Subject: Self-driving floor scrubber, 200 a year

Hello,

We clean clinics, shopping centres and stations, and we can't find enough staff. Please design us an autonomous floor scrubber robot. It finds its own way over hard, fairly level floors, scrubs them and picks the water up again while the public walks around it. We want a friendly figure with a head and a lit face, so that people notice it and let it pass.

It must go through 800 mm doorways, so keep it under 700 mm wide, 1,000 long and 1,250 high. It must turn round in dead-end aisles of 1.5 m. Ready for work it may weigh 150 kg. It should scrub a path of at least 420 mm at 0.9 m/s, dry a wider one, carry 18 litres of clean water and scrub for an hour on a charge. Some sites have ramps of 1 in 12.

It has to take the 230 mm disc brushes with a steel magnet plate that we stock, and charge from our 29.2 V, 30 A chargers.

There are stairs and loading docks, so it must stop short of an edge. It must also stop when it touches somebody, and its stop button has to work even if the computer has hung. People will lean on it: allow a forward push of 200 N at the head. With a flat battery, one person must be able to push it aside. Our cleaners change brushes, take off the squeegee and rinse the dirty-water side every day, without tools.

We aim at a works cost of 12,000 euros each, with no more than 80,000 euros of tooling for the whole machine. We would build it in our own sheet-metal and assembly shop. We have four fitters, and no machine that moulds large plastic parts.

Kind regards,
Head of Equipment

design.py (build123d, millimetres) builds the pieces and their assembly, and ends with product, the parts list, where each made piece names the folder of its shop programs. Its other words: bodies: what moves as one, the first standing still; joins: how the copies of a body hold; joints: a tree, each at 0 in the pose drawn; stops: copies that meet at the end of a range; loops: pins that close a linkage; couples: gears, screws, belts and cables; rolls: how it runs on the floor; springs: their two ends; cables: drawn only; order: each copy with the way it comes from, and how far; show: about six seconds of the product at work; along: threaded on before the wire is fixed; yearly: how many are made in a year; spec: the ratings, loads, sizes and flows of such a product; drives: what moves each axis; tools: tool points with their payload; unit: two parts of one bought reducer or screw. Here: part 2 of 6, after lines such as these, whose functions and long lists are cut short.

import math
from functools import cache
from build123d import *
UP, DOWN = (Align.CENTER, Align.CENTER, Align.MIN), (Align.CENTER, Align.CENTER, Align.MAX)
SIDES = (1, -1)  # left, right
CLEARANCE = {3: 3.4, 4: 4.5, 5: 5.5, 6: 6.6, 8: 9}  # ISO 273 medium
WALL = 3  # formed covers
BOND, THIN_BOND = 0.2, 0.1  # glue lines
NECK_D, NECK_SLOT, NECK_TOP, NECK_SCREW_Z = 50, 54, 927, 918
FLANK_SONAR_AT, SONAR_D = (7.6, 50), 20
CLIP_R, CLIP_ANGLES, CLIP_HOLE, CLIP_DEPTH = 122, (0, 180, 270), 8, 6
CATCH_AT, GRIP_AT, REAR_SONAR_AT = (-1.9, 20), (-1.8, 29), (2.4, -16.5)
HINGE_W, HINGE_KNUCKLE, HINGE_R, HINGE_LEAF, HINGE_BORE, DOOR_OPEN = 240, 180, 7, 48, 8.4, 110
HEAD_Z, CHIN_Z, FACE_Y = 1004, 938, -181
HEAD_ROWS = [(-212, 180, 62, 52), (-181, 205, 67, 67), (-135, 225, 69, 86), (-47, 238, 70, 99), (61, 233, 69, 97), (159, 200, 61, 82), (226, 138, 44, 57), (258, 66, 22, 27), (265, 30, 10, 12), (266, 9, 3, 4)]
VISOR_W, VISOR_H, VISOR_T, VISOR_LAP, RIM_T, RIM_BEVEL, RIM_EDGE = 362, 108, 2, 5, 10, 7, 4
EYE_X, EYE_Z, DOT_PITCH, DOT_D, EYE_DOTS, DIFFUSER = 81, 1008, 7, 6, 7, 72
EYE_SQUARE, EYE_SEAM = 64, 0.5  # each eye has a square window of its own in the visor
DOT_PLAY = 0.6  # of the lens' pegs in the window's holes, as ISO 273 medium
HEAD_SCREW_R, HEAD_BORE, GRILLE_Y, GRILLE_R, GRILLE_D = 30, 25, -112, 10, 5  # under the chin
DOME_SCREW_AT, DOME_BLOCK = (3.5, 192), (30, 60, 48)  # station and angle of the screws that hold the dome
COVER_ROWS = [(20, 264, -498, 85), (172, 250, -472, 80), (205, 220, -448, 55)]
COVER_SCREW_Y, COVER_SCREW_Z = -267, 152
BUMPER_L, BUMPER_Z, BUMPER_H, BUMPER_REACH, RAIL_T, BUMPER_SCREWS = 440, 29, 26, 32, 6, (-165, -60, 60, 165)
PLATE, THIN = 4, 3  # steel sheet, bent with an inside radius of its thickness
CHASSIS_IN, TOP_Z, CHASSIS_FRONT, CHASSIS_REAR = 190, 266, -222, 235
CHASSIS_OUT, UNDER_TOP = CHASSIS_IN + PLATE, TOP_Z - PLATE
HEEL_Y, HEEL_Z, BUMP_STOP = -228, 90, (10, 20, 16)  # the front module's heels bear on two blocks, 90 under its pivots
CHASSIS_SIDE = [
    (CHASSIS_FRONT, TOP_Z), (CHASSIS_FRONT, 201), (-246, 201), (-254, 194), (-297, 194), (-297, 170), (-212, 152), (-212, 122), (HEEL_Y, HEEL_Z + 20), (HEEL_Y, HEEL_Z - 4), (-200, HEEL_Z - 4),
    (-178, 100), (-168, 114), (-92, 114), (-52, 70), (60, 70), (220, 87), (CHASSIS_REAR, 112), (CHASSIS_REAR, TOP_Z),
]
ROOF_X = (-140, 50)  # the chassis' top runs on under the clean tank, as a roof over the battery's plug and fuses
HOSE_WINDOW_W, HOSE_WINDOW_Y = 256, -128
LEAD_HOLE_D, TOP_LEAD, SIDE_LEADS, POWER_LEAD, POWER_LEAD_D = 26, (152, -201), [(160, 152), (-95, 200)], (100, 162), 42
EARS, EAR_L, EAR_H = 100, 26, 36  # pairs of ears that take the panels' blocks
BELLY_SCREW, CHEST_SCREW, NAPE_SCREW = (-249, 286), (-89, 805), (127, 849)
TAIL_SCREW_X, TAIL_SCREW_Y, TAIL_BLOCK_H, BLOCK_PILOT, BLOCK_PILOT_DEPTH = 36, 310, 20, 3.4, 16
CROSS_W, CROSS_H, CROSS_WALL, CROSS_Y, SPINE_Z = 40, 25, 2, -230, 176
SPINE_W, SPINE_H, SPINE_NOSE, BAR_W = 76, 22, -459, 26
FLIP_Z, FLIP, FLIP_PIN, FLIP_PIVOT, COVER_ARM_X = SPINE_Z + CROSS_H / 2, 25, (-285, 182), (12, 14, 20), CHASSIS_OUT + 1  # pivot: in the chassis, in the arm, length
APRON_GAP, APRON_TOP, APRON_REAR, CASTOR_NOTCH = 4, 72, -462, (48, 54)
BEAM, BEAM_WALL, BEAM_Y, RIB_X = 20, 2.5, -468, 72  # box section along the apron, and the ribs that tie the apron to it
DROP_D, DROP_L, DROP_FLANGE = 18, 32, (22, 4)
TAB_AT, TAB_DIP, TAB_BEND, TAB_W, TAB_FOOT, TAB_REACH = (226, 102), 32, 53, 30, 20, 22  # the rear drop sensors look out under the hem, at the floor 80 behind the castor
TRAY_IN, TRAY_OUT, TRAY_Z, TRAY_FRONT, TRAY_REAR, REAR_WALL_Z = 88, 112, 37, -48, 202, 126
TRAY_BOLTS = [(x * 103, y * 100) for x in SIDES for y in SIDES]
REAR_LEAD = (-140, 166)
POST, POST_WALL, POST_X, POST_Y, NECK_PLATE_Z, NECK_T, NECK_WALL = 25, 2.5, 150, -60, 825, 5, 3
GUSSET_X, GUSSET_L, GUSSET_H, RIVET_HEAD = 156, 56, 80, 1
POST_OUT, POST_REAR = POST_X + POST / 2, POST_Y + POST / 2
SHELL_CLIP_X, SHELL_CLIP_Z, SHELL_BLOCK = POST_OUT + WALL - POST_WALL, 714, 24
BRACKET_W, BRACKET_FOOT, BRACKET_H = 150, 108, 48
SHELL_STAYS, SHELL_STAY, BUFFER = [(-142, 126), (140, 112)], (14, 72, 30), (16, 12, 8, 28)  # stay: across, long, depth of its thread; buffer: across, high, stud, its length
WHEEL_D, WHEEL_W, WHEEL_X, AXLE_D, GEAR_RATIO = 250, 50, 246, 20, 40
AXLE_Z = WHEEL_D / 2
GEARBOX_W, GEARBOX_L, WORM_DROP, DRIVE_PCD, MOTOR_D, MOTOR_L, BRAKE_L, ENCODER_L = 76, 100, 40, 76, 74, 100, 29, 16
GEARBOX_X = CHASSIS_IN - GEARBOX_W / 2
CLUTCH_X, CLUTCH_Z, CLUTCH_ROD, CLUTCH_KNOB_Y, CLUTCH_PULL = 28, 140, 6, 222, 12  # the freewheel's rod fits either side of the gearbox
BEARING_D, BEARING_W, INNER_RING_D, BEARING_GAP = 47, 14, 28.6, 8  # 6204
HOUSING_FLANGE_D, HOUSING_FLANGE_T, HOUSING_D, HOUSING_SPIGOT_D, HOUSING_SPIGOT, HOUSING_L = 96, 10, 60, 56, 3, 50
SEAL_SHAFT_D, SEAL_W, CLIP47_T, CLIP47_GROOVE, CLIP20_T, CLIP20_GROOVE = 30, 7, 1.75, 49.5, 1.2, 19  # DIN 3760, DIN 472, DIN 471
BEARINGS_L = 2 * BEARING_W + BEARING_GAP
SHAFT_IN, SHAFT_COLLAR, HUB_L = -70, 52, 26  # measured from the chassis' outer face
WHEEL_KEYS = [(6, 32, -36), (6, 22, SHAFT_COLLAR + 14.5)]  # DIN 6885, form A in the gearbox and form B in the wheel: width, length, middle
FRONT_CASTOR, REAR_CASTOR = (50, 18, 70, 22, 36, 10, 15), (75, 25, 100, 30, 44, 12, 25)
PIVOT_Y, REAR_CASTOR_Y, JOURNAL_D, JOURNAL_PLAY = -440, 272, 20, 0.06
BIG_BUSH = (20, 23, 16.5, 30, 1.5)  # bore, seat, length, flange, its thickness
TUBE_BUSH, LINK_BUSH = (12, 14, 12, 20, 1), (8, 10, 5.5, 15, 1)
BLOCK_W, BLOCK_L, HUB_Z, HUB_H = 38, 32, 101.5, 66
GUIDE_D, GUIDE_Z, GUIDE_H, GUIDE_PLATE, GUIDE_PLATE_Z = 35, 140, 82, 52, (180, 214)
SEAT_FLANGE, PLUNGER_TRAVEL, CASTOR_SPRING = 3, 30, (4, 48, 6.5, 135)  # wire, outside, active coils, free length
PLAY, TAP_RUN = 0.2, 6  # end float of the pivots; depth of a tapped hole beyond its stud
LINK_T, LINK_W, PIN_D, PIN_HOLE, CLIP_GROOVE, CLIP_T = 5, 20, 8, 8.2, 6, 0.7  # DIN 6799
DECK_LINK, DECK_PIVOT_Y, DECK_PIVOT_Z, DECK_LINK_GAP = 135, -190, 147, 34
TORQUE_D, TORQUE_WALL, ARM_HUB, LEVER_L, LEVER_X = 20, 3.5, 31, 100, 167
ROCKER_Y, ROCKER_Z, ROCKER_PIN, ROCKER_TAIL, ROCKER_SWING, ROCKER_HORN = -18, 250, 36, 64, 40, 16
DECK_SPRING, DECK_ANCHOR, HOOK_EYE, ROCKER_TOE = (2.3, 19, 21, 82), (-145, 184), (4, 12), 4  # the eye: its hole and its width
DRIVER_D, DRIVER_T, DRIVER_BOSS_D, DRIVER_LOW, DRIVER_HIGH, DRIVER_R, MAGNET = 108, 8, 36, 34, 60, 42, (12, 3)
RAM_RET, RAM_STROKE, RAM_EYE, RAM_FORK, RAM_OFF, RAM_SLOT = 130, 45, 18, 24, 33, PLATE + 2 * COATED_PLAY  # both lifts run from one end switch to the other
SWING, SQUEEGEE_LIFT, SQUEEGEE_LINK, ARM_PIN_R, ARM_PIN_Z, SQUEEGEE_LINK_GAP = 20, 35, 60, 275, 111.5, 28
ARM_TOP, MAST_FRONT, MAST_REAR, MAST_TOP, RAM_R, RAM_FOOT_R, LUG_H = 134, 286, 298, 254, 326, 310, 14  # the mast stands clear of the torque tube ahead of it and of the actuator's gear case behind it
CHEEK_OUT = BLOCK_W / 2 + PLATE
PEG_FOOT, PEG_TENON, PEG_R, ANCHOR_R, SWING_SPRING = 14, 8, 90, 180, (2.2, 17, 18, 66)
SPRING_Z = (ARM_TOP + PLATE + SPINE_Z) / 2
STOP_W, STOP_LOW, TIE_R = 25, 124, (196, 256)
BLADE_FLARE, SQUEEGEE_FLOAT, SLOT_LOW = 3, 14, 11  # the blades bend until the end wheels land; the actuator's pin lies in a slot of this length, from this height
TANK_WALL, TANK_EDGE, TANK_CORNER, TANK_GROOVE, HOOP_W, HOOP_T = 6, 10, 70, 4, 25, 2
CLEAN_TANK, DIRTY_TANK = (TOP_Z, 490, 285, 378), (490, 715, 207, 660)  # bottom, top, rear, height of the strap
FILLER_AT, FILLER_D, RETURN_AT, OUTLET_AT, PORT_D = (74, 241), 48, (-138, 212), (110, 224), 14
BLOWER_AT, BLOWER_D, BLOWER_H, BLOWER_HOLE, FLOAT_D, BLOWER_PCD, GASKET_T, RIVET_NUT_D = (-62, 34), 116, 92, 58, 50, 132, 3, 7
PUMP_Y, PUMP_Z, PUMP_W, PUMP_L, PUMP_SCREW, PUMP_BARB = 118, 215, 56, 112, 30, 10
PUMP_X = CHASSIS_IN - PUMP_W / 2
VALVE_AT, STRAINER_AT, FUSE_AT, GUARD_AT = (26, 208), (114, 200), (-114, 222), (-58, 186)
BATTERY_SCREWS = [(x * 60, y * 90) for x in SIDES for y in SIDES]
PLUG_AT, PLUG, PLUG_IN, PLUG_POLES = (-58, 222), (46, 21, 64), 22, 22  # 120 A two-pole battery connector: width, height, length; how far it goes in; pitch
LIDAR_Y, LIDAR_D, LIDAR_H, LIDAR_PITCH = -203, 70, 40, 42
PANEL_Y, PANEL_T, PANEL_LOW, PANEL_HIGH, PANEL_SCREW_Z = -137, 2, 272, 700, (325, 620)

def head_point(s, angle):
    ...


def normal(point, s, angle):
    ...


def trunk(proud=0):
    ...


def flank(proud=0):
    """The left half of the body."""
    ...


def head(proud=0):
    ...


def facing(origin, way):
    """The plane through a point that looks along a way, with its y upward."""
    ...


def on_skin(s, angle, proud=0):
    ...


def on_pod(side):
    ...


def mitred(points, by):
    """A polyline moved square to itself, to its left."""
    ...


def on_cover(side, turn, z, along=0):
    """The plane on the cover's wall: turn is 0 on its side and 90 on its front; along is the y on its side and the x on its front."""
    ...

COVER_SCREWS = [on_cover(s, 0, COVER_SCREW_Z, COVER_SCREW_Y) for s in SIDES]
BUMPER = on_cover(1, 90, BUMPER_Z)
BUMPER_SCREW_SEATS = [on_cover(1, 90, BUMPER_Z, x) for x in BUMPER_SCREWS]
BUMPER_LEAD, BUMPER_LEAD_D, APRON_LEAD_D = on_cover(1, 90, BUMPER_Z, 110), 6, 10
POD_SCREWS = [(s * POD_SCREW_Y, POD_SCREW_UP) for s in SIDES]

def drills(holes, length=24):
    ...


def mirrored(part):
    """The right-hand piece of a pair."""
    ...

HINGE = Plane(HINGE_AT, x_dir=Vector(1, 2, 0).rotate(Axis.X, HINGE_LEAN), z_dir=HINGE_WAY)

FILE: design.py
def make_door_leaf():
    with BuildPart() as leaf:
        with BuildSketch(HINGE):
            Circle(HINGE_R)
            Polygon((HINGE_R, 0), (HINGE_R, 15), (-6, HINGE_LEAF), (-30, HINGE_LEAF), (-30, 14), (-7, 14), (-HINGE_R + 1, 0), align=None)
            Circle(HINGE_BORE / 2, mode=Mode.SUBTRACT)
        extrude(amount=HINGE_KNUCKLE / 2 - 0.3, both=True)
        add(trunk(BOND + WALL + THIN_BOND), mode=Mode.SUBTRACT)
    return leaf.part


def make_door_fork():
    gap = HINGE_R + 0.2
    heel, toe = (tuple(Vector(HINGE_R, along).rotate(Axis.Z, -DOOR_OPEN))[:2] for along in (0, 13))
    with BuildPart() as fork:
        with BuildSketch(HINGE):  # the open door's leaf lies on the face from heel to toe
            Polygon((-30, 4), (-30, -10), (-7, -10), (toe[0] - 3, toe[1] - 5), toe, heel, (-gap, 0), (-gap, 4), align=None)
            Circle(gap, mode=Mode.SUBTRACT)
        extrude(amount=HINGE_W / 2, both=True)
        for side in SIDES:
            with BuildSketch(HINGE.offset(side * HINGE_KNUCKLE / 2)):
                Circle(gap + 0.3)
                Rectangle(gap + 3, 2 * gap, align=(Align.MAX, Align.CENTER))
                Circle(HINGE_BORE / 2, mode=Mode.SUBTRACT)
            extrude(amount=side * (HINGE_W - HINGE_KNUCKLE) / 2)
        add(trunk(BOND), mode=Mode.SUBTRACT)
    return fork.part


GRIP = on_skin(*GRIP_AT)


def make_door_grip():
    with BuildPart() as grip:
        with BuildSketch(Plane(GRIP.origin, x_dir=GRIP.z_dir, z_dir=-GRIP.y_dir)) as hook:
            Polygon((-5, -14), (7, -14), (20, 4), (20, 14), (15, 14), (15, 4), (-5, 2), align=None)
            fillet(hook.vertices().filter_by(lambda v: v.X > 6), 2)
        extrude(amount=35, both=True)
        add(trunk(BOND + WALL + THIN_BOND), mode=Mode.SUBTRACT)
    return grip.part


CATCH, CATCH_MAGNETS = on_skin(*CATCH_AT), (THIN_BOND - MAGNET[1], -WALL - 2 * BOND - MAGNET[1])


def make_catch_block():
    """Reaches into the door's opening with the magnet that holds the door shut."""
    with BuildPart() as block:
        with Locations(CATCH * Pos(11, 0)):
            Box(42, 30, 10, align=DOWN)
        add(trunk(-WALL - BOND), mode=Mode.INTERSECT)
        with Locations(CATCH.offset(CATCH_MAGNETS[1])):
            Cylinder(MAGNET[0] / 2 + 0.2, 10, align=UP, mode=Mode.SUBTRACT)
    return block.part


@cache
def make_left_shell_block():
    """Carries the clip that holds the top of the side shell to the post."""
    with BuildPart() as block:
        with Locations(Plane.YZ.offset(SHELL_CLIP_X) * Pos(POST_Y, SHELL_CLIP_Z)):
            Box(SHELL_BLOCK, SHELL_BLOCK, 60, align=UP)
            Cylinder(CLIP_HOLE / 2, CLIP_DEPTH, align=UP, mode=Mode.SUBTRACT)
        add(flank(-WALL - BOND), mode=Mode.INTERSECT)
    return block.part


def make_right_shell_block():
    return mirrored(make_left_shell_block())


# ================================================================ head
def chin_body(proud=0):
    """The head with the flat under it that sits on the neck."""
    return split(head(proud), Plane.XY.offset(CHIN_Z - proud), mode=Mode.PRIVATE)


HEAD_SCREWS = [(x * HEAD_SCREW_R * math.sqrt(0.5), y * HEAD_SCREW_R * math.sqrt(0.5)) for x in SIDES for y in SIDES]
GRILLE = [(0, GRILLE_Y), *((GRILLE_R * math.cos(k * math.pi / 3), GRILLE_Y + GRILLE_R * math.sin(k * math.pi / 3)) for k in range(6))]


DOME_SCREWS = [facing(head_point(DOME_SCREW_AT[0], a), normal(head_point, DOME_SCREW_AT[0], a)) for a in (DOME_SCREW_AT[1], 180 - DOME_SCREW_AT[1])]


@cache
def make_left_dome_block():
    """Bonded into the dome, it laps into the chin and takes a screw through it."""
    with BuildPart() as block:
        with Locations(head_point(DOME_SCREW_AT[0], 180)):
            Box(*DOME_BLOCK, align=(Align.MAX, Align.CENTER, Align.CENTER))
        add(head(-WALL - BOND), mode=Mode.INTERSECT)
        with Locations(DOME_SCREWS[0]):
            Cylinder(BLOCK_PILOT / 2, BLOCK_PILOT_DEPTH + WALL, align=DOWN, mode=Mode.SUBTRACT)
    return block.part


def make_right_dome_block():
    return mirrored(make_left_dome_block())


def make_head_dome():
    with BuildPart() as dome:
        add(head())
        split(bisect_by=Plane.XY.offset(HEAD_Z + THIN_BOND))
        split(bisect_by=Plane.XZ.offset(-FACE_Y - THIN_BOND), keep=Keep.BOTTOM)
        add(head(-WALL), mode=Mode.SUBTRACT)
    return dome.part


def make_head_chin():
    with BuildPart() as chin:
        add(chin_body())
        split(bisect_by=Plane.XY.offset(HEAD_Z - THIN_BOND), keep=Keep.BOTTOM)
        split(bisect_by=Plane.XZ.offset(-FACE_Y - THIN_BOND), keep=Keep.BOTTOM)
        add(chin_body(-WALL), mode=Mode.SUBTRACT)
        with Locations((0, 0, CHIN_Z)):
            Cylinder(HEAD_BORE / 2, 10, mode=Mode.SUBTRACT)
            with Locations(HEAD_SCREWS):
                Cylinder(CLEARANCE[4] / 2, 10, mode=Mode.SUBTRACT)
            with Locations(GRILLE):
                Cylinder(GRILLE_D / 2, 10, mode=Mode.SUBTRACT)
        add(drills([(plane, CLEARANCE[4]) for plane in DOME_SCREWS]), mode=Mode.SUBTRACT)
    return chin.part


RIM_W, RIM_H = 2 * (HEAD_ROWS[1][1] - 2), 2 * HEAD_ROWS[1][2]


def make_visor_rim():
    with BuildPart() as rim:
        with BuildSketch():
            Ellipse(RIM_W / 2, RIM_H / 2)
            Ellipse(VISOR_W / 2, VISOR_H / 2, mode=Mode.SUBTRACT)
        extrude(amount=RIM_T)
        chamfer(rim.edges().group_by(Axis.Z)[-1].sort_by(SortBy.LENGTH)[0], RIM_BEVEL)
        fillet(rim.edges().group_by(Axis.Z)[-1].sort_by(SortBy.LENGTH)[-1], RIM_EDGE)
    return rim.part


DOTS = [(i * DOT_PITCH, j * DOT_PITCH) for i in range(-3, 4) for j in range(-3, 4) if math.hypot(i, j) < EYE_DOTS / 2]
EYES = [(s * EYE_X, EYE_Z - HEAD_Z) for s in SIDES]


def make_visor():
    with BuildPart() as visor:
        with BuildSketch():
            Ellipse(VISOR_W / 2 + VISOR_LAP, VISOR_H / 2 + VISOR_LAP)
            with Locations(EYES):
                RectangleRounded(EYE_SQUARE + 2 * EYE_SEAM, EYE_SQUARE + 2 * EYE_SEAM, 2, mode=Mode.SUBTRACT)
        extrude(amount=VISOR_T)
    return visor.part


def make_eye_window():
    with BuildPart() as window:
        with BuildSketch():
            RectangleRounded(EYE_SQUARE, EYE_SQUARE, 2 - EYE_SEAM)
            with Locations(DOTS):  # the eye's dots come through the smoked sheet
                Circle(DOT_D / 2, mode=Mode.SUBTRACT)
        extrude(amount=VISOR_T)
    return window.part


def make_eye_lens():
    with BuildPart() as lens:
        with BuildSketch():
            RectangleRounded(DIFFUSER, DIFFUSER, 3)
        extrude(amount=-VISOR_T)
        with Locations(DOTS):
            Cylinder((DOT_D - DOT_PLAY) / 2, VISOR_T + 0.5, align=UP)
    return lens.part


def make_sonar_grommet():
    with BuildPart() as grommet:
        Cylinder(SONAR_D / 2 + 3, 2, align=UP)
        chamfer(grommet.edges().group_by(Axis.Z)[-1], 1.2)
        r = SONAR_D / 2
        revolve(solid([(r - 0.5, -10), (r + 0.6, -WALL - 2), (r, -WALL - 0.6), (r, 0)]), Axis.Z)  # its bead snaps in behind the wall
        Hole(7.8)  # grips the sonar
    return grommet.part


def make_sonar():
    with BuildPart() as sonar:
        with Locations((0, 0, 2)):
            Cylinder(8, 16, align=DOWN)
        chamfer(sonar.edges().group_by(Axis.Z)[-1], 0.6)
    return sonar.part


# ================================================================ sheet sections and turned profiles
def strip(plane, points, t, r=None):
    """The section of a bent sheet that lies t thick to the left of a line, with the inside radius r."""
    r, other = r or t, mitred(points, t)
    with BuildSketch() as section:
        Polygon(*points, *other[::-1], align=None)
        for k in range(1, len(points) - 1):
            left = (Vector(points[k]) - Vector(points[k - 1])).cross(Vector(points[k + 1]) - Vector(points[k])).Z > 0
            for corner, radius in ((points[k], r + t * left), (other[k], r + t * (not left))):
                fillet(section.vertices().sort_by_distance(corner)[0], radius)
    return plane * section.sketch


def channel(plane, half, base, tip, t, r=None):
    """A U-section whose outside is 2 x half wide, with its back at base and its legs' ends at tip."""
    way = 1 if tip > base else -1
    return strip(plane, [(-way * half, tip), (-way * half, base), (way * half, base), (way * half, tip)], t, r)


def across(y):
    return Plane.XZ.offset(-y)


def profile(points):
    """Half the section of a turned piece: radius and height."""
    with BuildSketch(Plane.XZ) as section:
        Polygon(*points, align=None)
    return section.sketch


def rounded(plane, points, r):
    with BuildSketch(plane) as outline:
        Polygon(*points, align=None)
        fillet(outline.vertices(), r)
    return outline.sketch


def ring_of(count, d, start=45):
    return [(d / 2 * math.cos(a), d / 2 * math.sin(a)) for a in (math.radians(start + 360 * k / count) for k in range(count))]


def pair(x, y):
    return [(s * x, y) for s in SIDES]


def unit_screws(unit):
    return pair(unit[0] / 2 - 8, 0)


# ================================================================ frame
LIDAR_SCREWS = [(x * LIDAR_PITCH / 2, y * LIDAR_PITCH / 2) for x in SIDES for y in SIDES]
TAIL_SCREWS = pair(TAIL_SCREW_X, TAIL_SCREW_Y)
PUMP_SCREWS = [(PUMP_Y + s * PUMP_SCREW, PUMP_Z) for s in SIDES]
VALVE_SCREWS = [(VALVE_AT[0], VALVE_AT[1] + s * 12) for s in SIDES]
PIVOT_SEATS = [d - 0.05 for d in FLIP_PIVOT[:2]]


def make_chassis():
    tongue = BELLY_SCREW[0] + EAR_L / 2
    with BuildPart() as chassis:
        extrude(channel(across(0), CHASSIS_OUT, TOP_Z, 60, PLATE), amount=300, both=True)
        with BuildSketch(Plane.YZ) as side:
            Polygon(*CHASSIS_SIDE, align=None)
            fillet(side.vertices().filter_by(lambda v: v.Y < TOP_Z), 3)
        extrude(amount=CHASSIS_OUT, both=True, mode=Mode.INTERSECT)
        with BuildSketch(Plane.XY.offset(UNDER_TOP)):  # tongues for the chest panel and the clean tank
            with Locations((0, tongue)):
                Rectangle(EARS - 4 * PLATE, 30, align=(Align.CENTER, Align.MIN))
            with Locations((sum(ROOF_X) / 2, CLEAN_TANK[2] - TANK_EDGE)):
                RectangleRounded(ROOF_X[1] - ROOF_X[0], 60, 6, align=(Align.CENTER, Align.MAX))
        extrude(amount=PLATE)
        extrude(channel(across(BELLY_SCREW[0]), EARS / 2 + PLATE, UNDER_TOP, UNDER_TOP + EAR_H, PLATE), amount=EAR_L / 2, both=True)
        with BuildSketch(Plane.XY.offset(UNDER_TOP)):
            with Locations((0, (HOSE_WINDOW_Y + TRAY_FRONT) / 2)):  # the suction hose sweeps through here
                RectangleRounded(HOSE_WINDOW_W, TRAY_FRONT - HOSE_WINDOW_Y, 5)
            with Locations((OUTLET_AT[0], OUTLET_AT[1] + 16)):  # leaves the tank's outlet 6 mm each way
                SlotOverall(64, 32, rotation=90)
            for places, d in ((pair(*TOP_LEAD), LEAD_HOLE_D), ([(x, LIDAR_Y + y) for x, y in LIDAR_SCREWS], CLEARANCE[3])):
                with Locations(places):
                    Circle(d / 2)
        extrude(amount=PLATE, mode=Mode.SUBTRACT)
        with BuildSketch(Plane.YZ):
            with Locations((0, AXLE_Z)):
                Circle(HOUSING_SPIGOT_D / 2 + 0.15)
                with Locations(ring_of(4, DRIVE_PCD)):
                    Circle(CLEARANCE[8] / 2)
            pins = ([(DECK_PIVOT_Y, DECK_PIVOT_Z)], TUBE_BUSH[0] + 0.2), ([(DECK_PIVOT_Y, DECK_PIVOT_Z - DECK_LINK_GAP)], PIN_HOLE)
            for places, d in (*pins, (SIDE_LEADS, LEAD_HOLE_D), ([POWER_LEAD], POWER_LEAD_D), (PUMP_SCREWS, CLEARANCE[5]), (VALVE_SCREWS, CLEARANCE[4]), ([(CROSS_Y, FLIP_Z)], PIVOT_SEATS[0]), ([FLIP_PIN], DOWEL_SEAT), ([BELLY_SCREW], CLEARANCE[4])):
                with Locations(places):
                    Circle(d / 2)
        extrude(amount=CHASSIS_OUT, both=True, mode=Mode.SUBTRACT)
    return chassis.part


def make_cross_tube():
    with BuildPart() as tube:
        with BuildSketch(Plane.YZ):
            RectangleRounded(CROSS_W, CROSS_H, 2 * CROSS_WALL)
            RectangleRounded(CROSS_W - 2 * CROSS_WALL, CROSS_H - 2 * CROSS_WALL, CROSS_WALL, mode=Mode.SUBTRACT)
        extrude(amount=CHASSIS_IN, both=True)
    return tube.part


POST_STUB_D = 16


def make_spine():
    rear, top = CROSS_Y - CROSS_W / 2, SPINE_Z + SPINE_H
    with BuildPart() as spine:
        extrude(channel(across(rear), SPINE_W / 2, SPINE_Z, top, PLATE), amount=rear - SPINE_NOSE, dir=(0, -1, 0))
        with BuildSketch(Plane.YZ):  # the nose ducks under the cover's chamfer
            Polygon((SPINE_NOSE, top), (SPINE_NOSE, top - 14), (SPINE_NOSE + 19, top), align=None)
        extrude(amount=SPINE_W, both=True, mode=Mode.SUBTRACT)
        with BuildSketch(Plane.XY.offset(SPINE_Z)), Locations((0, PIVOT_Y)):
            Circle(POST_STUB_D / 2 + 0.1)
            with Locations((0, ANCHOR_R)):
                Rectangle(PLATE + 2 * PLAY, PEG_TENON + PLAY)
        extrude(amount=PLATE, mode=Mode.SUBTRACT)
    return spine.part


JOURNAL_R, JOURNAL_TOP = (JOURNAL_D - JOURNAL_PLAY) / 2, HUB_Z + HUB_H + BIG_BUSH[4] + PLAY
PIVOT_POST = [(JOURNAL_R - 1, FRONT_CASTOR[2]), (JOURNAL_R, FRONT_CASTOR[2] + 1), (JOURNAL_R, JOURNAL_TOP), (15, JOURNAL_TOP), (15, SPINE_Z), (POST_STUB_D / 2, SPINE_Z), (POST_STUB_D / 2, SPINE_Z + PLATE - 0.5), (POST_STUB_D / 2 - 0.5, SPINE_Z + PLATE)]


def solid(points):
    """A turned outside closed on its axis."""
    return profile([(0, points[0][1]), *points, (0, points[-1][1])])

def make_pivot_post():
    with BuildPart() as post:
        revolve(solid(PIVOT_POST), Axis.Z)
        with Locations((0, 0, FRONT_CASTOR[2])):
            Cylinder(FRONT_CASTOR[5] / 2, FRONT_CASTOR[6] + TAP_RUN, align=UP, mode=Mode.SUBTRACT)
    return post.part


HOOK_Z = SPRING_Z - ARM_TOP - PLATE


def make_spring_peg():
    """A flat eye for the swing spring's hook, which pulls toward +y; its tenon stands in a slot."""
    r = HOOK_EYE[1] / 2 - 1
    with BuildPart() as peg:
        with BuildSketch(Plane.YZ):
            Polygon((-PEG_FOOT / 2 - 3, 0), (PEG_FOOT / 2, 0), (0, HOOK_Z - 2 * r), (0, HOOK_Z), (-r, HOOK_Z), align=None)
            Rectangle(PEG_TENON, PLATE, align=(Align.CENTER, Align.MAX))
            with Locations((0, HOOK_Z)):
                Circle(r)
                Circle(HOOK_EYE[0] / 2, mode=Mode.SUBTRACT)
        extrude(amount=PLATE / 2, both=True)
    return peg.part


STOP_Y = CROSS_Y - CROSS_W / 2
STOP_X = (CHEEK_OUT + (STOP_Y - PIVOT_Y) * math.sin(math.radians(SWING))) / math.cos(math.radians(SWING)) + STOP_W / 2


def make_swing_stop():
    """Hangs from the cross tube; the swing arm's cheek meets its edge."""
    with BuildPart() as stop:
        with BuildSketch(across(STOP_Y)), Locations((0, STOP_LOW)):
            RectangleRounded(STOP_W, SPINE_Z + CROSS_H - 2 * CROSS_WALL - STOP_LOW, 2, align=(Align.CENTER, Align.MIN))
        extrude(amount=LINK_T)
    return stop.part


def make_cover_bar():
    tab = [COVER_SCREWS[0].from_local_coords((0, up, -WALL)) for up in (-14, 13)]
    half = [*((p.X, p.Z) for p in tab), (COVER_ROWS[2][1] - 10, SPINE_Z + SPINE_H + THIN)]
    with BuildPart() as bar:
        extrude(strip(across(COVER_SCREW_Y), [*half, *((-x, z) for x, z in half[::-1])], THIN), amount=BAR_W / 2, both=True)
        add(drills([(p, CLEARANCE[5]) for p in COVER_SCREWS]), mode=Mode.SUBTRACT)
    return bar.part


def behind_cover(depth, z):
    """A place so far behind the outside of the cover's front wall: y and z."""
    return (on_cover(1, 90, z).origin.Y + depth / -BUMPER.z_dir.Y, z)


def make_apron():
    """An angle behind the bumper's rail, which hands its push on to the beam and the cover arms."""
    depth, foot = WALL + APRON_GAP + THIN, COVER_ROWS[0][0] - 1
    with BuildPart() as apron:
        extrude(strip(Plane.YZ, [behind_cover(depth, foot), behind_cover(depth, APRON_TOP), (APRON_REAR, APRON_TOP)], THIN), amount=COVER_ARM_X, both=True)
        with BuildSketch(BUMPER), Locations((0, -BUMPER_Z)):  # the front castor swings through here
            RectangleRounded(CASTOR_NOTCH[0], 2 * CASTOR_NOTCH[1], 6)
        extrude(amount=-20, mode=Mode.SUBTRACT)
        add(drills([*((p, CLEARANCE[5]) for p in BUMPER_SCREW_SEATS), (BUMPER_LEAD, APRON_LEAD_D)]), mode=Mode.SUBTRACT)
    return apron.part


def make_apron_beam():
    """A post met in the middle at full speed, 2.3 kN, bends it to 170 MPa at most."""
    with BuildPart() as beam:
        with BuildSketch(Plane.YZ):
            RectangleRounded(BEAM, BEAM, 1.5 * BEAM_WALL)
            RectangleRounded(BEAM - 2 * BEAM_WALL, BEAM - 2 * BEAM_WALL, BEAM_WALL / 2, mode=Mode.SUBTRACT)
        extrude(amount=COVER_ARM_X, both=True)
    return beam.part


def make_apron_rib():
    depth, low = WALL + APRON_GAP + THIN, COVER_ROWS[0][0] + 2
    web = [behind_cover(depth, z) for z in (low, APRON_TOP - 4)]
    with BuildPart() as rib:
        with BuildSketch(Plane.YZ):
            Polygon(*web[::-1], (web[0][0] + 8, low), (APRON_REAR, APRON_TOP - 20), (APRON_REAR, APRON_TOP), (web[1][0] + 4, APRON_TOP), align=None)
        extrude(amount=PLATE / 2, both=True)
    return rib.part


def make_bump_stop():
    """Welded to the chassis' side, it takes the heel of a cover arm: 2 kN in a bump at full speed."""
    with BuildPart() as stop:
        Box(*BUMP_STOP, align=(Align.CENTER, Align.MIN, Align.MIN))
    return stop.part


def make_cover_arm():
    """Its heel takes the module's weight and the bumper's push. The pin in its slot only ends the way up, and stands clear at rest."""
    top, pin, clear = SPINE_Z + SPINE_H, Vector(FLIP_PIN) - Vector(CROSS_Y, FLIP_Z), 2
    nose = [behind_cover(WALL + APRON_GAP + 1, z) for z in (APRON_TOP + THIN + BEAM + 6, COVER_ROWS[0][0])]
    heel = [(HEEL_Y - 24, HEEL_Z), (HEEL_Y, HEEL_Z), (HEEL_Y, HEEL_Z + 20), (HEEL_Y - 6, HEEL_Z + 30), (HEEL_Y - 6, FLIP_Z - 10)]
    with BuildPart() as arm:
        with BuildSketch(Plane.YZ) as side:
            Polygon((CROSS_Y, top), (-304, top), *nose, (APRON_REAR, COVER_ROWS[0][0]), (-416, APRON_TOP + 4), (-396, 102), (-296, 122), *heel, (CROSS_Y, FLIP_Z), align=None)
            fillet(side.vertices().filter_by(lambda v: v.X < HEEL_Y - 8), 3)
            with Locations((CROSS_Y, FLIP_Z)):
                Circle(11.5)
                Circle(PIVOT_SEATS[1] / 2, mode=Mode.SUBTRACT)
                with BuildLine(mode=Mode.PRIVATE) as swing:
                    CenterArc((0, 0), pin.length, math.degrees(math.atan2(pin.Y, pin.X)) - clear, FLIP + clear)
                SlotArc(swing.edge(), PIN_HOLE, mode=Mode.SUBTRACT)
        extrude(amount=PLATE / 2, both=True)
    return arm.part


def make_pivot_body():
    with BuildPart() as body:
        revolve(profile([(0, -FLIP_PIVOT[2]), (FLIP_PIVOT[0] / 2 - 0.5, -FLIP_PIVOT[2]), (FLIP_PIVOT[0] / 2, 1 - FLIP_PIVOT[2]), (FLIP_PIVOT[0] / 2, 0.8), (3, 0.8), (3, -13), (4, -13), (4, -17), (0, -17)]), Axis.Z)
    return body.part


def make_pivot_shaft():
    with BuildPart() as shaft:
        revolve(solid([(3.95, -16.9), (3.95, -13.1), (3, -13.1), (3, 1), (FLIP_PIVOT[1] / 2 - 0.4, 1), (FLIP_PIVOT[1] / 2, 1.4), (FLIP_PIVOT[1] / 2, 1 + PLATE)]), Axis.Z)
    return shaft.part


TAB_ARM = Plane((0, 0, 0), x_dir=(1, 0, 0), z_dir=Vector(0, 0, 1).rotate(Axis.X, TAB_BEND))
TAB_SEAT = Plane(TAB_ARM.from_local_coords((0, TAB_REACH)), x_dir=(1, 0, 0), z_dir=-TAB_ARM.z_dir)


def make_sensor_tab():
    """Its foot is welded inside the chassis' side, and its arm aims a rear drop sensor."""
    knee = tuple(TAB_ARM.from_local_coords((0, 2 * THIN)))[1:]
    with BuildPart() as tab:
        extrude(strip(Plane.YZ, [(-TAB_FOOT, 0), (0, 0), knee], THIN), amount=TAB_W / 2, both=True)
        with BuildSketch(TAB_ARM), Locations((0, TAB_REACH)):
            Circle(TAB_W / 2)
            Rectangle(TAB_W, TAB_REACH - 2 * THIN, align=(Align.CENTER, Align.MAX))
            Circle(DROP_D / 2 + 0.2, mode=Mode.SUBTRACT)
        extrude(amount=THIN)
    return tab.part


def make_drop_sensor():
    """It looks along +z; a nut draws its flange onto z = 0."""
    r, (flange_d, flange_h) = DROP_D / 2, DROP_FLANGE
    with BuildPart() as sensor:
        revolve(solid([(r - 2, -DROP_L), (r, 2 - DROP_L), (r, 0), (flange_d / 2, 0), (flange_d / 2, flange_h - 1), (flange_d / 2 - 1, flange_h)]), Axis.Z)
        with Locations((0, 0, flange_h)):  # its window
            Cylinder(r - 2, 1, mode=Mode.SUBTRACT)
    return sensor.part


def make_battery_cradle():
    """One of the two walls of the battery's well; the tray is bolted under its flange."""
    with BuildPart() as cradle:
        extrude(strip(Plane.XZ, [(TRAY_IN, UNDER_TOP), (TRAY_IN, TRAY_Z + THIN), (TRAY_OUT, TRAY_Z + THIN)], THIN), amount=(TRAY_REAR - TRAY_FRONT) / 2, both=True)
        with BuildSketch(Plane.YZ):
            with Locations((0, 150)):
                RectangleRounded(170, 140, 30)
        extrude(amount=2 * TRAY_IN, mode=Mode.SUBTRACT)
        with Locations((0, 0, TRAY_Z + 2 * THIN)), Locations(TRAY_BOLTS):
            Hole(CLEARANCE[5] / 2, 2 * THIN)
    return cradle.part


def make_battery_tray():
    """With the plug pulled and the robot on a stand, four screws let it down with the battery; no cover or tank comes off."""
    with BuildPart() as tray:
        with BuildSketch():
            RectangleRounded(2 * TRAY_OUT, TRAY_REAR - TRAY_FRONT, 8)
            RectangleRounded(80, 170, 20, mode=Mode.SUBTRACT)  # water drains here
            for places, d in ((BATTERY_SCREWS, CLEARANCE[6]), (TRAY_BOLTS, CLEARANCE[5])):
                with Locations(places):
                    Circle(d / 2, mode=Mode.SUBTRACT)
        extrude(amount=THIN)
    return tray.part


REAR_WALL_Y = TRAY_REAR + THIN
WALL_UNITS = [(x + s * 16, z) for x, z in (STRAINER_AT, FUSE_AT, GUARD_AT) for s in SIDES]


def make_rear_wall():
    with BuildPart() as wall:
        with BuildSketch(across(REAR_WALL_Y)) as outline:
            with Locations((0, UNDER_TOP)):
                Rectangle(2 * CHASSIS_IN, UNDER_TOP - REAR_WALL_Z, align=(Align.CENTER, Align.MAX))
            chamfer(outline.vertices().group_by(Axis.Y)[-1], 2 * PLATE)
            for places, d in (([REAR_LEAD, *pair(PUMP_X, PUMP_Z)], LEAD_HOLE_D), (WALL_UNITS, CLEARANCE[4])):
                with Locations(places):
                    Circle(d / 2, mode=Mode.SUBTRACT)
            with Locations(pair(GEARBOX_X - CLUTCH_X, REAR_WALL_Z)):  # the freewheels' rods
                SlotCenterToCenter(2 * (CLUTCH_Z - REAR_WALL_Z), CLUTCH_ROD + 2, rotation=90, mode=Mode.SUBTRACT)
            with Locations(PLUG_AT):  # only the housing of the battery's plug passes the wall
                RectangleRounded(PLUG[0] + 6, PLUG[1] + 6, 3, mode=Mode.SUBTRACT)
        extrude(amount=THIN)
    return wall.part


def make_castor_rib():
    rear, low, high = REAR_CASTOR_Y + GUIDE_PLATE / 2, GUIDE_PLATE_Z[0] - 4, GUIDE_PLATE_Z[1] + PLATE + 4
    with BuildPart() as rib:
        with BuildSketch(Plane.YZ):
            Polygon((REAR_WALL_Y, REAR_WALL_Z + 4), (rear - 30, low), (rear, low), (rear, high), (rear - 46, high), (rear - 46, UNDER_TOP), (REAR_WALL_Y + 14, UNDER_TOP), (REAR_WALL_Y, UNDER_TOP - 30), align=None)
        extrude(amount=PLATE / 2, both=True)
    return rib.part


def make_guide_plate():
    """Holds the top of the castor's guide between the ribs."""
    with BuildPart() as plate:
        with BuildSketch():
            RectangleRounded(GUIDE_PLATE, GUIDE_PLATE, 2)
            Circle(GUIDE_D / 2 + 0.1, mode=Mode.SUBTRACT)
        extrude(amount=PLATE)
    return plate.part


def make_tail_plate():
    """Holds the guide lower down and takes its spring; its tail carries the back panel."""
    with BuildPart() as plate:
        with BuildSketch():
            RectangleRounded(GUIDE_PLATE, GUIDE_PLATE + 8, 2)
            with Locations((0, TAIL_SCREW_Y - REAR_CASTOR_Y)):
                RectangleRounded(2 * TAIL_SCREW_X + 20, 22, 4)
                with Locations(pair(TAIL_SCREW_X, 0)):
                    Circle(2, mode=Mode.SUBTRACT)
            Circle(GUIDE_D / 2 + 0.1, mode=Mode.SUBTRACT)
        extrude(amount=PLATE)
    return plate.part


def make_castor_guide():
    with BuildPart() as guide:
        Cylinder(GUIDE_D / 2, GUIDE_H, align=UP)
        Hole(BIG_BUSH[1] / 2)
        chamfer(guide.edges().filter_by(GeomType.CIRCLE).group_by(SortBy.RADIUS)[0], 0.5)
    return guide.part


def make_swing_hub():
    with BuildPart() as hub:
        Box(BLOCK_W, BLOCK_L, HUB_H, align=UP)
        Cylinder(BIG_BUSH[1] / 2, HUB_H, align=UP, mode=Mode.SUBTRACT)
        chamfer(hub.edges().filter_by(GeomType.CIRCLE), 0.5)
    return hub.part


HOOP_Z = [CLEAN_TANK[3], DIRTY_TANK[3]]
POST_NUT_Z = [*HOOP_Z, *PANEL_SCREW_Z]
POST_HOLES = [*((z, RIVET_NUT_D) for z in POST_NUT_Z), (SHELL_CLIP_Z, CLIP_HOLE)]


def make_post():
    with BuildPart() as post:
        with BuildSketch(Plane.XY.offset(TOP_Z)):
            RectangleRounded(POST, POST, 1.5 * POST_WALL)
            RectangleRounded(POST - 2 * POST_WALL, POST - 2 * POST_WALL, POST_WALL / 2, mode=Mode.SUBTRACT)
        extrude(amount=NECK_PLATE_Z - TOP_Z)
        with BuildSketch(Plane.YZ):
            for z, d in POST_HOLES:
                with Locations((0, z)):
                    Circle(d / 2)
        extrude(amount=POST, mode=Mode.SUBTRACT)
    return post.part


def make_post_gusset():
    front = POST_Y - POST / 2
    with BuildPart() as gusset:
        with BuildSketch(Plane.YZ):
            Polygon((front, TOP_Z), (front, TOP_Z + GUSSET_H), (front - 6, TOP_Z + GUSSET_H), (front - GUSSET_L, TOP_Z + 6), (front - GUSSET_L, TOP_Z), align=None)
        extrude(amount=PLATE / 2, both=True)
    return gusset.part


def make_neck_plate():
    top, neck, front, rear = NECK_PLATE_Z + NECK_T, EARS / 2 - 2 * NECK_T, CHEST_SCREW[0] + EAR_L / 2, NAPE_SCREW[0] - EAR_L / 2
    half = [(neck, front), (neck, POST_Y - 9), (neck + 20, POST_Y - 9), (neck + 30, POST_Y - POST / 2), (POST_OUT, POST_Y - POST / 2), (POST_OUT, POST_REAR + 6), (neck, 30), (neck, rear)]
    with BuildPart() as plate:
        with BuildSketch(Plane.XY.offset(NECK_PLATE_Z)):
            Polygon(*half, *((-x, y) for x, y in half[::-1]), align=None)
            Circle(HEAD_BORE / 2, mode=Mode.SUBTRACT)
            with Locations(pair(POST_X, POST_Y)):  # vents of the posts
                Circle(4, mode=Mode.SUBTRACT)
        extrude(amount=NECK_T)
        extrude(channel(across(CHEST_SCREW[0]), EARS / 2 + NECK_T, top, top - EAR_H, NECK_T), amount=EAR_L / 2, both=True)
        extrude(channel(across(NAPE_SCREW[0]), EARS / 2 + NECK_T, NECK_PLATE_Z, NECK_PLATE_Z + EAR_H, NECK_T), amount=EAR_L / 2, both=True)
        with BuildSketch(Plane.YZ), Locations(CHEST_SCREW, NAPE_SCREW):
            Circle(CLEARANCE[4] / 2)
        extrude(amount=EARS, both=True, mode=Mode.SUBTRACT)
    return plate.part


def make_neck_tube():
    with BuildPart() as tube:
        with BuildSketch(Plane.XY.offset(NECK_PLATE_Z + NECK_T)):
            Circle(NECK_D / 2)
            Circle(NECK_D / 2 - NECK_WALL, mode=Mode.SUBTRACT)
        extrude(amount=NECK_TOP - NECK_PLATE_Z - NECK_T)
        with Locations(Plane.YZ * Pos(0, NECK_SCREW_Z)):
            Cylinder(CLEARANCE[5] / 2, NECK_D + 2, mode=Mode.SUBTRACT)
    return tube.part


POD_TILT = math.degrees(math.asin(on_pod(1).z_dir.Z))


def bracket_place(side):
    """The pod bracket stands on the chassis, turned to the pod, with its origin under its outer face."""
    inside, way = on_pod(side).offset(-WALL), on_pod(side).z_dir
    return Plane(inside.origin + inside.y_dir * ((TOP_Z - inside.origin.Z) / inside.y_dir.Z), x_dir=(way.X, way.Y, 0), z_dir=(0, 0, 1))


BRACKET_HOLES = [bracket_place(1).to_local_coords(on_pod(1).from_local_coords((*p, -WALL))) for p in POD_SCREWS]
BRACKET_WAY = Vector(1, 0, 0).rotate(Axis.Y, -POD_TILT)


def make_pod_bracket():
    with BuildPart() as bracket:
        extrude(strip(Plane.XZ, [(-BRACKET_FOOT, 0), (0, 0), (-BRACKET_H * math.tan(math.radians(POD_TILT)), BRACKET_H)], THIN), amount=BRACKET_W / 2, both=True)
        with BuildSketch():
            with Locations((-44, 0)):
                RectangleRounded(54, BRACKET_W - 50, 12)
        extrude(amount=THIN, mode=Mode.SUBTRACT)
        add(drills([(facing(p, BRACKET_WAY), CLEARANCE[5]) for p in BRACKET_HOLES]), mode=Mode.SUBTRACT)
    return bracket.part


def make_shell_stay():
    """One ahead of each tyre and one behind it; their buffers keep the foot of the side shell 9 mm off the tyre."""
    d, length, depth = SHELL_STAY
    with BuildPart() as stay:
        Cylinder(d / 2, length, align=UP)
        with Locations((0, 0, length)):
            Hole(BUFFER[2] / 2, depth)
    return stay.part


def make_shell_buffer():
    """Screwed out of its stay until its tip, z = 0, presses on the shell."""
    d, height, stud_d, stud_l = BUFFER
    with BuildPart() as buffer:
        revolve(solid([(stud_d / 2 - 1, -height - stud_l), (stud_d / 2, 1 - height - stud_l), (stud_d / 2, -height), (d / 2, -height), (d / 2, -4), (d / 2 - 4, 0)]), Axis.Z)
    return buffer.part


def lug(height, slot=0):
    """A flat eye for an actuator's fork; its pin lies on the x axis, its foot below."""
    with BuildPart() as eye:
        with BuildSketch(Plane.YZ):
            Circle(RAM_EYE / 2)
            Rectangle(RAM_EYE, height, align=(Align.CENTER, Align.MAX))
            with Locations((0, -slot / 2)):
                SlotOverall(PIN_HOLE + slot, PIN_HOLE, rotation=90, mode=Mode.SUBTRACT)
        extrude(amount=PLATE / 2, both=True)
    return eye.part


def make_short_lug():
    return lug(LUG_H)


def make_slotted_lug():
    """The actuator only lifts the squeegee; run right out, its pin lies in the slot's middle, and the squeegee follows the floor by its weight and suction."""
    return lug(SLOT_LOW + SQUEEGEE_FLOAT, SQUEEGEE_FLOAT)


def make_long_lug():
    """Two of these carry the rocker between them."""
    return lug(UNDER_TOP - ROCKER_Z)


# ================================================================ wheel drives; z runs outward from the chassis' outer face
HOUSING_OUTSIDE = [(HOUSING_SPIGOT_D / 2 - 0.5, -HOUSING_SPIGOT), (HOUSING_SPIGOT_D / 2, 0.5 - HOUSING_SPIGOT), (HOUSING_SPIGOT_D / 2, 0), (HOUSING_FLANGE_D / 2, 0), (HOUSING_FLANGE_D / 2, HOUSING_FLANGE_T), (HOUSING_D / 2, HOUSING_FLANGE_T), (HOUSING_D / 2, HOUSING_L - 1), (HOUSING_D / 2 - 1, HOUSING_L)]
HOUSING_INSIDE = [(BEARING_D / 2 + 1, HOUSING_L), (BEARING_D / 2, HOUSING_L - 1), (BEARING_D / 2, 0), (BEARING_D / 2 - 3, 0), (BEARING_D / 2 - 3, -HOUSING_SPIGOT)]
HOUSING_GROOVE = (CLIP47_GROOVE / 2, BEARINGS_L, BEARINGS_L + CLIP47_T + 0.1)


def groove(r0, r1, z0, z1):
    return profile([(r0, z0), (r1, z0), (r1, z1), (r0, z1)])


def make_bearing_housing():
    with BuildPart() as housing:
        revolve(profile(HOUSING_OUTSIDE + HOUSING_INSIDE), Axis.Z)
        revolve(groove(BEARING_D / 2 - 1, *HOUSING_GROOVE), Axis.Z, mode=Mode.SUBTRACT)
        with Locations(ring_of(4, DRIVE_PCD)):
            Hole(CLEARANCE[8] / 2)
    return housing.part


SHAFT_OUT, SLIP_R, SEAT_R = SHAFT_COLLAR + HUB_L - 0.5, AXLE_D / 2 - 0.02, AXLE_D / 2 + 0.005
WHEEL_SHAFT = [(SLIP_R - 1, SHAFT_IN), (SLIP_R, SHAFT_IN + 1), (SLIP_R, -CLIP20_T - 0.1), (SEAT_R, 0), (SEAT_R, BEARINGS_L), (13, BEARINGS_L), (13, BEARINGS_L + 1), (SEAL_SHAFT_D / 2, BEARINGS_L + 4), (SEAL_SHAFT_D / 2, SHAFT_COLLAR - 1.5), (SEAL_SHAFT_D / 2 - 0.7, SHAFT_COLLAR), (SLIP_R, SHAFT_COLLAR), (SLIP_R, SHAFT_OUT - 1), (SLIP_R - 1, SHAFT_OUT)]
SHAFT_GROOVE, SHAFT_TAP, KEY_DEPTH = (CLIP20_GROOVE / 2, -CLIP20_T - 0.1, 0), (8, 20), 3.5
KEYWAYS = [WHEEL_KEYS[0], *((width, length + width, middle) for width, length, middle in WHEEL_KEYS[1:])]  # the wheel's runs out at the shaft's end, where the washer shuts its key in


def make_wheel_shaft():
    with BuildPart() as shaft:
        revolve(solid(WHEEL_SHAFT), Axis.Z)
        revolve(groove(SHAFT_GROOVE[0], AXLE_D, *SHAFT_GROOVE[1:]), Axis.Z, mode=Mode.SUBTRACT)
        with Locations((0, 0, SHAFT_OUT)):
            Cylinder(SHAFT_TAP[0] / 2, SHAFT_TAP[1], align=DOWN, mode=Mode.SUBTRACT)
        with BuildSketch(Plane.XZ.offset(KEY_DEPTH - AXLE_D / 2)):
            for width, length, middle in KEYWAYS:
                with Locations((0, middle)):
                    SlotOverall(length, width, rotation=90)
        extrude(amount=-2 * KEY_DEPTH, mode=Mode.SUBTRACT)
    return shaft.part


def sleeve(bore, outside, length):
    with BuildPart() as ring:
        Cylinder(outside / 2, length, align=UP)
        Cylinder(bore / 2, length, align=UP, mode=Mode.SUBTRACT)
    return ring.part


INNER_SPACER, OUTER_SPACER = (AXLE_D + 0.2, 26, BEARING_GAP), (41, BEARING_D - 0.2, BEARING_GAP)
HUB_SPACER = (JOURNAL_D + 0.2, 30, HUB_Z - BIG_BUSH[4] - PLAY - FRONT_CASTOR[2])


def make_inner_spacer():
    return sleeve(*INNER_SPACER)


def make_outer_spacer():
    return sleeve(*OUTER_SPACER)


def make_hub_spacer():
    return sleeve(*HUB_SPACER)


def keyed_bore(d, width, depth):
    with BuildSketch() as bore:
        Circle(d / 2)
        Rectangle(width, d / 2 + depth, align=(Align.CENTER, Align.MIN))
    return bore.sketch


RIM_R, WHEEL_MID = WHEEL_D / 2 - 22, WHEEL_X - CHASSIS_OUT


def make_wheel_centre():
    inner, outer, hub_end = WHEEL_MID - WHEEL_W / 2, WHEEL_MID + WHEEL_W / 2, SHAFT_COLLAR + HUB_L
    with BuildPart() as centre:
        revolve(profile([(0, SHAFT_COLLAR), (24, SHAFT_COLLAR), (34, SHAFT_COLLAR + 6), (RIM_R - 6, SHAFT_COLLAR + 2), (RIM_R - 4, inner), (RIM_R, inner), (RIM_R, outer), (RIM_R - 4, outer), (RIM_R - 6, SHAFT_COLLAR + 9), (34, SHAFT_COLLAR + 14), (22, hub_end), (0, hub_end)]), Axis.Z)
        extrude(keyed_bore(AXLE_D, 6, 2.8), amount=100, mode=Mode.SUBTRACT)
        with Locations(ring_of(6, 130, 0)):
            Hole(19)
    return centre.part


def make_tyre():
    with BuildPart() as tyre:
        with Locations((0, 0, WHEEL_MID)):
            Cylinder(WHEEL_D / 2, WHEEL_W)
            fillet(tyre.edges().filter_by(GeomType.CIRCLE), 7)
            Cylinder(RIM_R, WHEEL_W, mode=Mode.SUBTRACT)
    return tyre.part


# The gearmotor lies about the wheel's axis, x, and its motor runs back along the worm
WORM = Plane((0, 0, -WORM_DROP), x_dir=(1, 0, 0), z_dir=(0, 1, 0))
MOTOR_Y = GEARBOX_L / 2
BRAKE_Y = MOTOR_Y + MOTOR_L
ENCODER_Y = BRAKE_Y + BRAKE_L
WORM_R, WORM_WHEEL_R = 12, WORM_DROP - 12.5


def make_gearbox_case():
    with BuildPart() as case:
        with BuildSketch(Plane.YZ):
            with Locations((0, -11)):
                RectangleRounded(GEARBOX_L, 122, 12)
        extrude(amount=GEARBOX_W / 2, both=True)
        with Locations(Plane.YZ):
            Cylinder(WORM_WHEEL_R + 1, 30, mode=Mode.SUBTRACT)
            Cylinder(17.55, GEARBOX_W, mode=Mode.SUBTRACT)
        with Locations(WORM.offset(-40)):
            Cylinder(WORM_R + 0.1, GEARBOX_L, align=UP, mode=Mode.SUBTRACT)
        for side in SIDES:
            with Locations(Plane.YZ.offset(side * GEARBOX_W / 2)), Locations(ring_of(4, DRIVE_PCD)):
                Cylinder(4, 2 * 16, mode=Mode.SUBTRACT)
        with Locations([looking(x, MOTOR_Y, CLUTCH_Z - AXLE_Z, BEHIND) for x, _ in pair(CLUTCH_X, 0)]):
            Cylinder(8, 24, align=UP)
            Cylinder(CLUTCH_ROD / 2 + 0.05, 2 * 24, mode=Mode.SUBTRACT)
    return case.part


def make_freewheel_rod():
    """Pulled back into its detent, it draws the dog clutch out of the worm wheel, and the robot can be pushed with its brakes on and no power."""
    r, knob = CLUTCH_ROD / 2, CLUTCH_KNOB_Y - MOTOR_Y
    with BuildPart() as rod:
        revolve(solid([(r, -24), (r, knob), (6, knob), (6, knob + 10), (13, knob + 14), (13, knob + 19), (10, knob + 22)]), Axis.Z)
    return rod.part


def make_gearbox_output():
    with BuildPart() as output:
        with Locations(Plane.YZ):
            Cylinder(17.5, GEARBOX_W - 1)
            Cylinder(WORM_WHEEL_R, 29.6)
        extrude(Plane.YZ * keyed_bore(AXLE_D, 6, 2.8), amount=GEARBOX_W, both=True, mode=Mode.SUBTRACT)
    return output.part


def make_wheel_motor():
    with BuildPart() as motor:
        revolve(WORM * profile([(5.1, MOTOR_Y), (MOTOR_D / 2, MOTOR_Y), (MOTOR_D / 2, MOTOR_Y + 10), (MOTOR_D / 2 - 2, MOTOR_Y + 12), (MOTOR_D / 2 - 2, BRAKE_Y - 10), (MOTOR_D / 2, BRAKE_Y - 8), (MOTOR_D / 2, BRAKE_Y), (5.1, BRAKE_Y), (5.1, BRAKE_Y - 12), (20.5, BRAKE_Y - 12), (20.5, MOTOR_Y + 12), (5.1, MOTOR_Y + 12)]), Axis(WORM.origin, WORM.z_dir))
    return motor.part


def make_wheel_rotor():
    with BuildPart() as rotor:
        revolve(WORM * solid([(WORM_R, -39.8), (WORM_R, MOTOR_Y - 0.2), (5, MOTOR_Y - 0.2), (5, MOTOR_Y + 13), (20, MOTOR_Y + 13), (20, BRAKE_Y - 13), (5, BRAKE_Y - 13), (5, BRAKE_Y), (4, BRAKE_Y), (4, BRAKE_Y + 3), (22, BRAKE_Y + 3), (22, BRAKE_Y + 7), (4, BRAKE_Y + 7), (4, ENCODER_Y + 6), (16, ENCODER_Y + 6), (16, ENCODER_Y + 8)]), Axis(WORM.origin, WORM.z_dir))
    return rotor.part


def make_wheel_brake():
    with BuildPart() as brake:
        revolve(WORM * profile([(23, BRAKE_Y), (28, BRAKE_Y), (28, ENCODER_Y), (4.5, ENCODER_Y), (4.5, BRAKE_Y + 7.3), (23, BRAKE_Y + 7.3)]), Axis(WORM.origin, WORM.z_dir))
    return brake.part


def make_wheel_encoder():
    end = ENCODER_Y + ENCODER_L
    with BuildPart() as encoder:
        revolve(WORM * profile([(18, ENCODER_Y), (22, ENCODER_Y), (22, end - 2), (20, end), (0, end), (0, ENCODER_Y + 9), (18, ENCODER_Y + 9)]), Axis(WORM.origin, WORM.z_dir))
    return encoder.part


# ================================================================ castors; z = 0 is the head's seat, and the wheel trails toward +y
def make_castor_head(size):
    _, _, _, _, head_d, stem_d, stem_l = size
    with BuildPart() as head_cup:
        revolve(solid([(8.5, -9), (8.5, -7), (6, -7), (6, -4), (head_d / 2, -4), (head_d / 2, -1.5), (head_d / 2 - 1.5, 0), (stem_d / 2, 0), (stem_d / 2, stem_l - 1), (stem_d / 2 - 1, stem_l)]), Axis.Z)
    return head_cup.part


def castor_axle(size):
    return Plane((0, size[3], size[0] / 2 - size[2]), x_dir=(0, 1, 0), z_dir=(1, 0, 0))


def make_castor_fork(size):
    _, tread, _, _, head_d, _, _ = size
    axle = castor_axle(size)
    with BuildPart() as fork:
        with BuildSketch(Plane.YZ):
            Polygon((-0.35 * head_d, -4.2), (0.35 * head_d, -4.2), (axle.origin.Y + 8, axle.origin.Z), (axle.origin.Y - 8, axle.origin.Z), align=None)
            with Locations((axle.origin.Y, axle.origin.Z)):
                Circle(8)
        extrude(amount=tread / 2 + 4.5, both=True)
        with Locations((0, 0, -6.8)):
            Box(tread + 4, 200, 200, align=DOWN, mode=Mode.SUBTRACT)
        with Locations((0, 0, -4.2)):
            Cylinder(head_d / 2, 2.6, align=DOWN)
        Cylinder(6.1, 16, mode=Mode.SUBTRACT)
        with Locations(axle):
            Cylinder(3.5, tread + 13)
    return fork.part


def make_castor_wheel(size):
    with BuildPart() as wheel:
        with Locations(castor_axle(size)):
            Cylinder(size[0] / 2, size[1])
            fillet(wheel.edges().filter_by(GeomType.CIRCLE), size[1] / 5)
            Cylinder(8, size[1] + 3.6)
            Cylinder(3.6, size[1] + 4, mode=Mode.SUBTRACT)
    return wheel.part


SPRING_LOW, SPRING_HIGH, PLUNGER_LOW = REAR_CASTOR[2] + SEAT_FLANGE, GUIDE_PLATE_Z[0], GUIDE_Z - BIG_BUSH[4] - PLUNGER_TRAVEL
PLUNGER_CLIP_Z = GUIDE_Z + GUIDE_H + BIG_BUSH[4]  # the preloaded spring draws the circlip onto the upper bush
PLUNGER = [(JOURNAL_R, PLUNGER_LOW), (JOURNAL_R, PLUNGER_CLIP_Z + 5), (JOURNAL_R - 1, PLUNGER_CLIP_Z + 6)]
PLUNGER_TAP, SEAT_SPIGOT_R, SEAT_BORE = REAR_CASTOR[2] + REAR_CASTOR[6] + TAP_RUN - PLUNGER_LOW, CASTOR_SPRING[1] / 2 - CASTOR_SPRING[0] - 0.5, 12.5

SPRING_SEAT = [(CASTOR_SPRING[1] / 2, REAR_CASTOR[2]), (CASTOR_SPRING[1] / 2, SPRING_LOW), (SEAT_SPIGOT_R, SPRING_LOW), (SEAT_SPIGOT_R, PLUNGER_LOW - 1), (SEAT_SPIGOT_R - 1, PLUNGER_LOW)]
PLUNGER_GROOVE = (CLIP20_GROOVE / 2, PLUNGER_CLIP_Z, PLUNGER_CLIP_Z + CLIP20_T + 0.1)


def make_castor_plunger():
    with BuildPart() as plunger:
        revolve(solid(PLUNGER), Axis.Z)
        revolve(groove(PLUNGER_GROOVE[0], JOURNAL_D, *PLUNGER_GROOVE[1:]), Axis.Z, mode=Mode.SUBTRACT)
        with Locations((0, 0, PLUNGER_LOW)):
            Cylinder(REAR_CASTOR[5] / 2, PLUNGER_TAP, align=UP, mode=Mode.SUBTRACT)
    return plunger.part


def make_spring_seat():
    """The castor's stud clamps it to the plunger; it centres the spring, and ends the travel on the lower bush."""
    with BuildPart() as seat:
        revolve(solid(SPRING_SEAT), Axis.Z)
        Cylinder(SEAT_BORE / 2, PLUNGER_LOW, align=UP, mode=Mode.SUBTRACT)
    return seat.part


SWING_HOOKS = [Vector(0, PIVOT_Y + r, SPRING_Z) for r in (PEG_R + 0.5, ANCHOR_R - 0.5)]
SWING_SPRING_L = (SWING_HOOKS[1] - SWING_HOOKS[0]).length


def make_castor_spring():
    return sleeve(CASTOR_SPRING[1] - 2 * CASTOR_SPRING[0], CASTOR_SPRING[1], SPRING_HIGH - SPRING_LOW)


def make_swing_spring():
    return sleeve(SWING_SPRING[1] - 2 * SWING_SPRING[0], SWING_SPRING[1], SWING_SPRING_L)


# ================================================================ links and actuators
def link(length, first_hole, thickness=LINK_T, second_hole=LINK_BUSH[1]):
    """A flat link along +y from its pivot on the x axis."""
    with BuildPart() as bar:
        with BuildSketch(Plane.YZ):
            SlotCenterPoint((length / 2, 0), (length, 0), LINK_W)
            if first_hole > LINK_W / 2:  # an arm on the torque tube widens toward its hub
                Circle(ARM_HUB / 2)
                Polygon((0, -ARM_HUB / 2), (length, -LINK_W / 2), (length, LINK_W / 2), (0, ARM_HUB / 2), align=None)
            Circle(first_hole / 2, mode=Mode.SUBTRACT)
            with Locations((length, 0)):
                Circle(second_hole / 2, mode=Mode.SUBTRACT)
        extrude(amount=thickness / 2, both=True)
    return bar.part


def make_lift_arm():
    return link(DECK_LINK, TORQUE_D + 0.2)


def make_deck_link():
    return link(DECK_LINK, LINK_BUSH[1])


def make_squeegee_link():
    return link(SQUEEGEE_LINK, LINK_BUSH[1])


def make_lift_lever():
    return link(LEVER_L, TORQUE_D + 0.2, PLATE, PIN_HOLE)


def on_rocker(r, ahead=0):
    """A place on the rocker as it lies on its front stop, so far down its middle line and ahead of that: y and z."""
    return tuple(Vector(ROCKER_Y, ROCKER_Z) + Vector(-ahead, -r).rotate(Axis.Z, -ROCKER_SWING / 2))[:2]


def make_deck_rocker():
    """It hangs from the x axis; at each end of its swing one of its two horns meets the chassis."""
    turn, room = math.radians(ROCKER_SWING / 2), UNDER_TOP - ROCKER_Z
    horn = (ROCKER_HORN * math.cos(turn) + room * math.sin(turn), room * math.cos(turn) - ROCKER_HORN * math.sin(turn))
    half = [(room * math.tan(turn / 2), room - 0.5), horn, (horn[0], horn[1] - 5), (RAM_EYE / 2 - 2, -8), (RAM_EYE / 2 - 1, -ROCKER_PIN)]
    tail = [(-ROCKER_TOE - 2, -ROCKER_TAIL), (HOOK_EYE[1] / 2 - 1 - ROCKER_TOE, -ROCKER_TAIL)]
    with BuildPart() as rocker:
        with BuildSketch(Plane.YZ):
            Polygon(*((-y, z) for y, z in half), *tail, *half[::-1], align=None)
            with Locations((-ROCKER_TOE, -ROCKER_TAIL)):  # the eye for the spring's hook
                Circle(HOOK_EYE[1] / 2 - 1)
                Circle(HOOK_EYE[0] / 2, mode=Mode.SUBTRACT)
            with Locations((0, 0), (0, -ROCKER_PIN)):
                Circle(PIN_HOLE / 2, mode=Mode.SUBTRACT)
        extrude(amount=PLATE / 2, both=True)
    return rocker.part


def make_spring_anchor():
    """It reaches in from the chassis' side, and takes the deck spring's other hook."""
    (y, z), x = DECK_ANCHOR, LEVER_X - PLATE / 2
    with BuildPart() as anchor:
        extrude(strip(Plane.XY.offset(z), [(x, y + 5), (x, y - 13), (CHASSIS_IN, y - 13)], PLATE), amount=HOOK_EYE[1] / 2, both=True)
        add(drills([(facing((LEVER_X, y, z), (1, 0, 0)), HOOK_EYE[0])], 2 * PLATE), mode=Mode.SUBTRACT)
    return anchor.part


DECK_EYES = [Vector(LEVER_X, *on_rocker(ROCKER_TAIL, ROCKER_TOE)), Vector(LEVER_X, *DECK_ANCHOR)]
DECK_SPRING_WAY = (DECK_EYES[1] - DECK_EYES[0]).normalized()
DECK_HOOKS = [eye + DECK_SPRING_WAY * s * 0.5 for eye, s in zip(DECK_EYES, SIDES)]
DECK_SPRING_L = round((DECK_HOOKS[1] - DECK_HOOKS[0]).length, 1)


def make_deck_spring():
    return sleeve(DECK_SPRING[1] - 2 * DECK_SPRING[0], DECK_SPRING[1], DECK_SPRING_L)
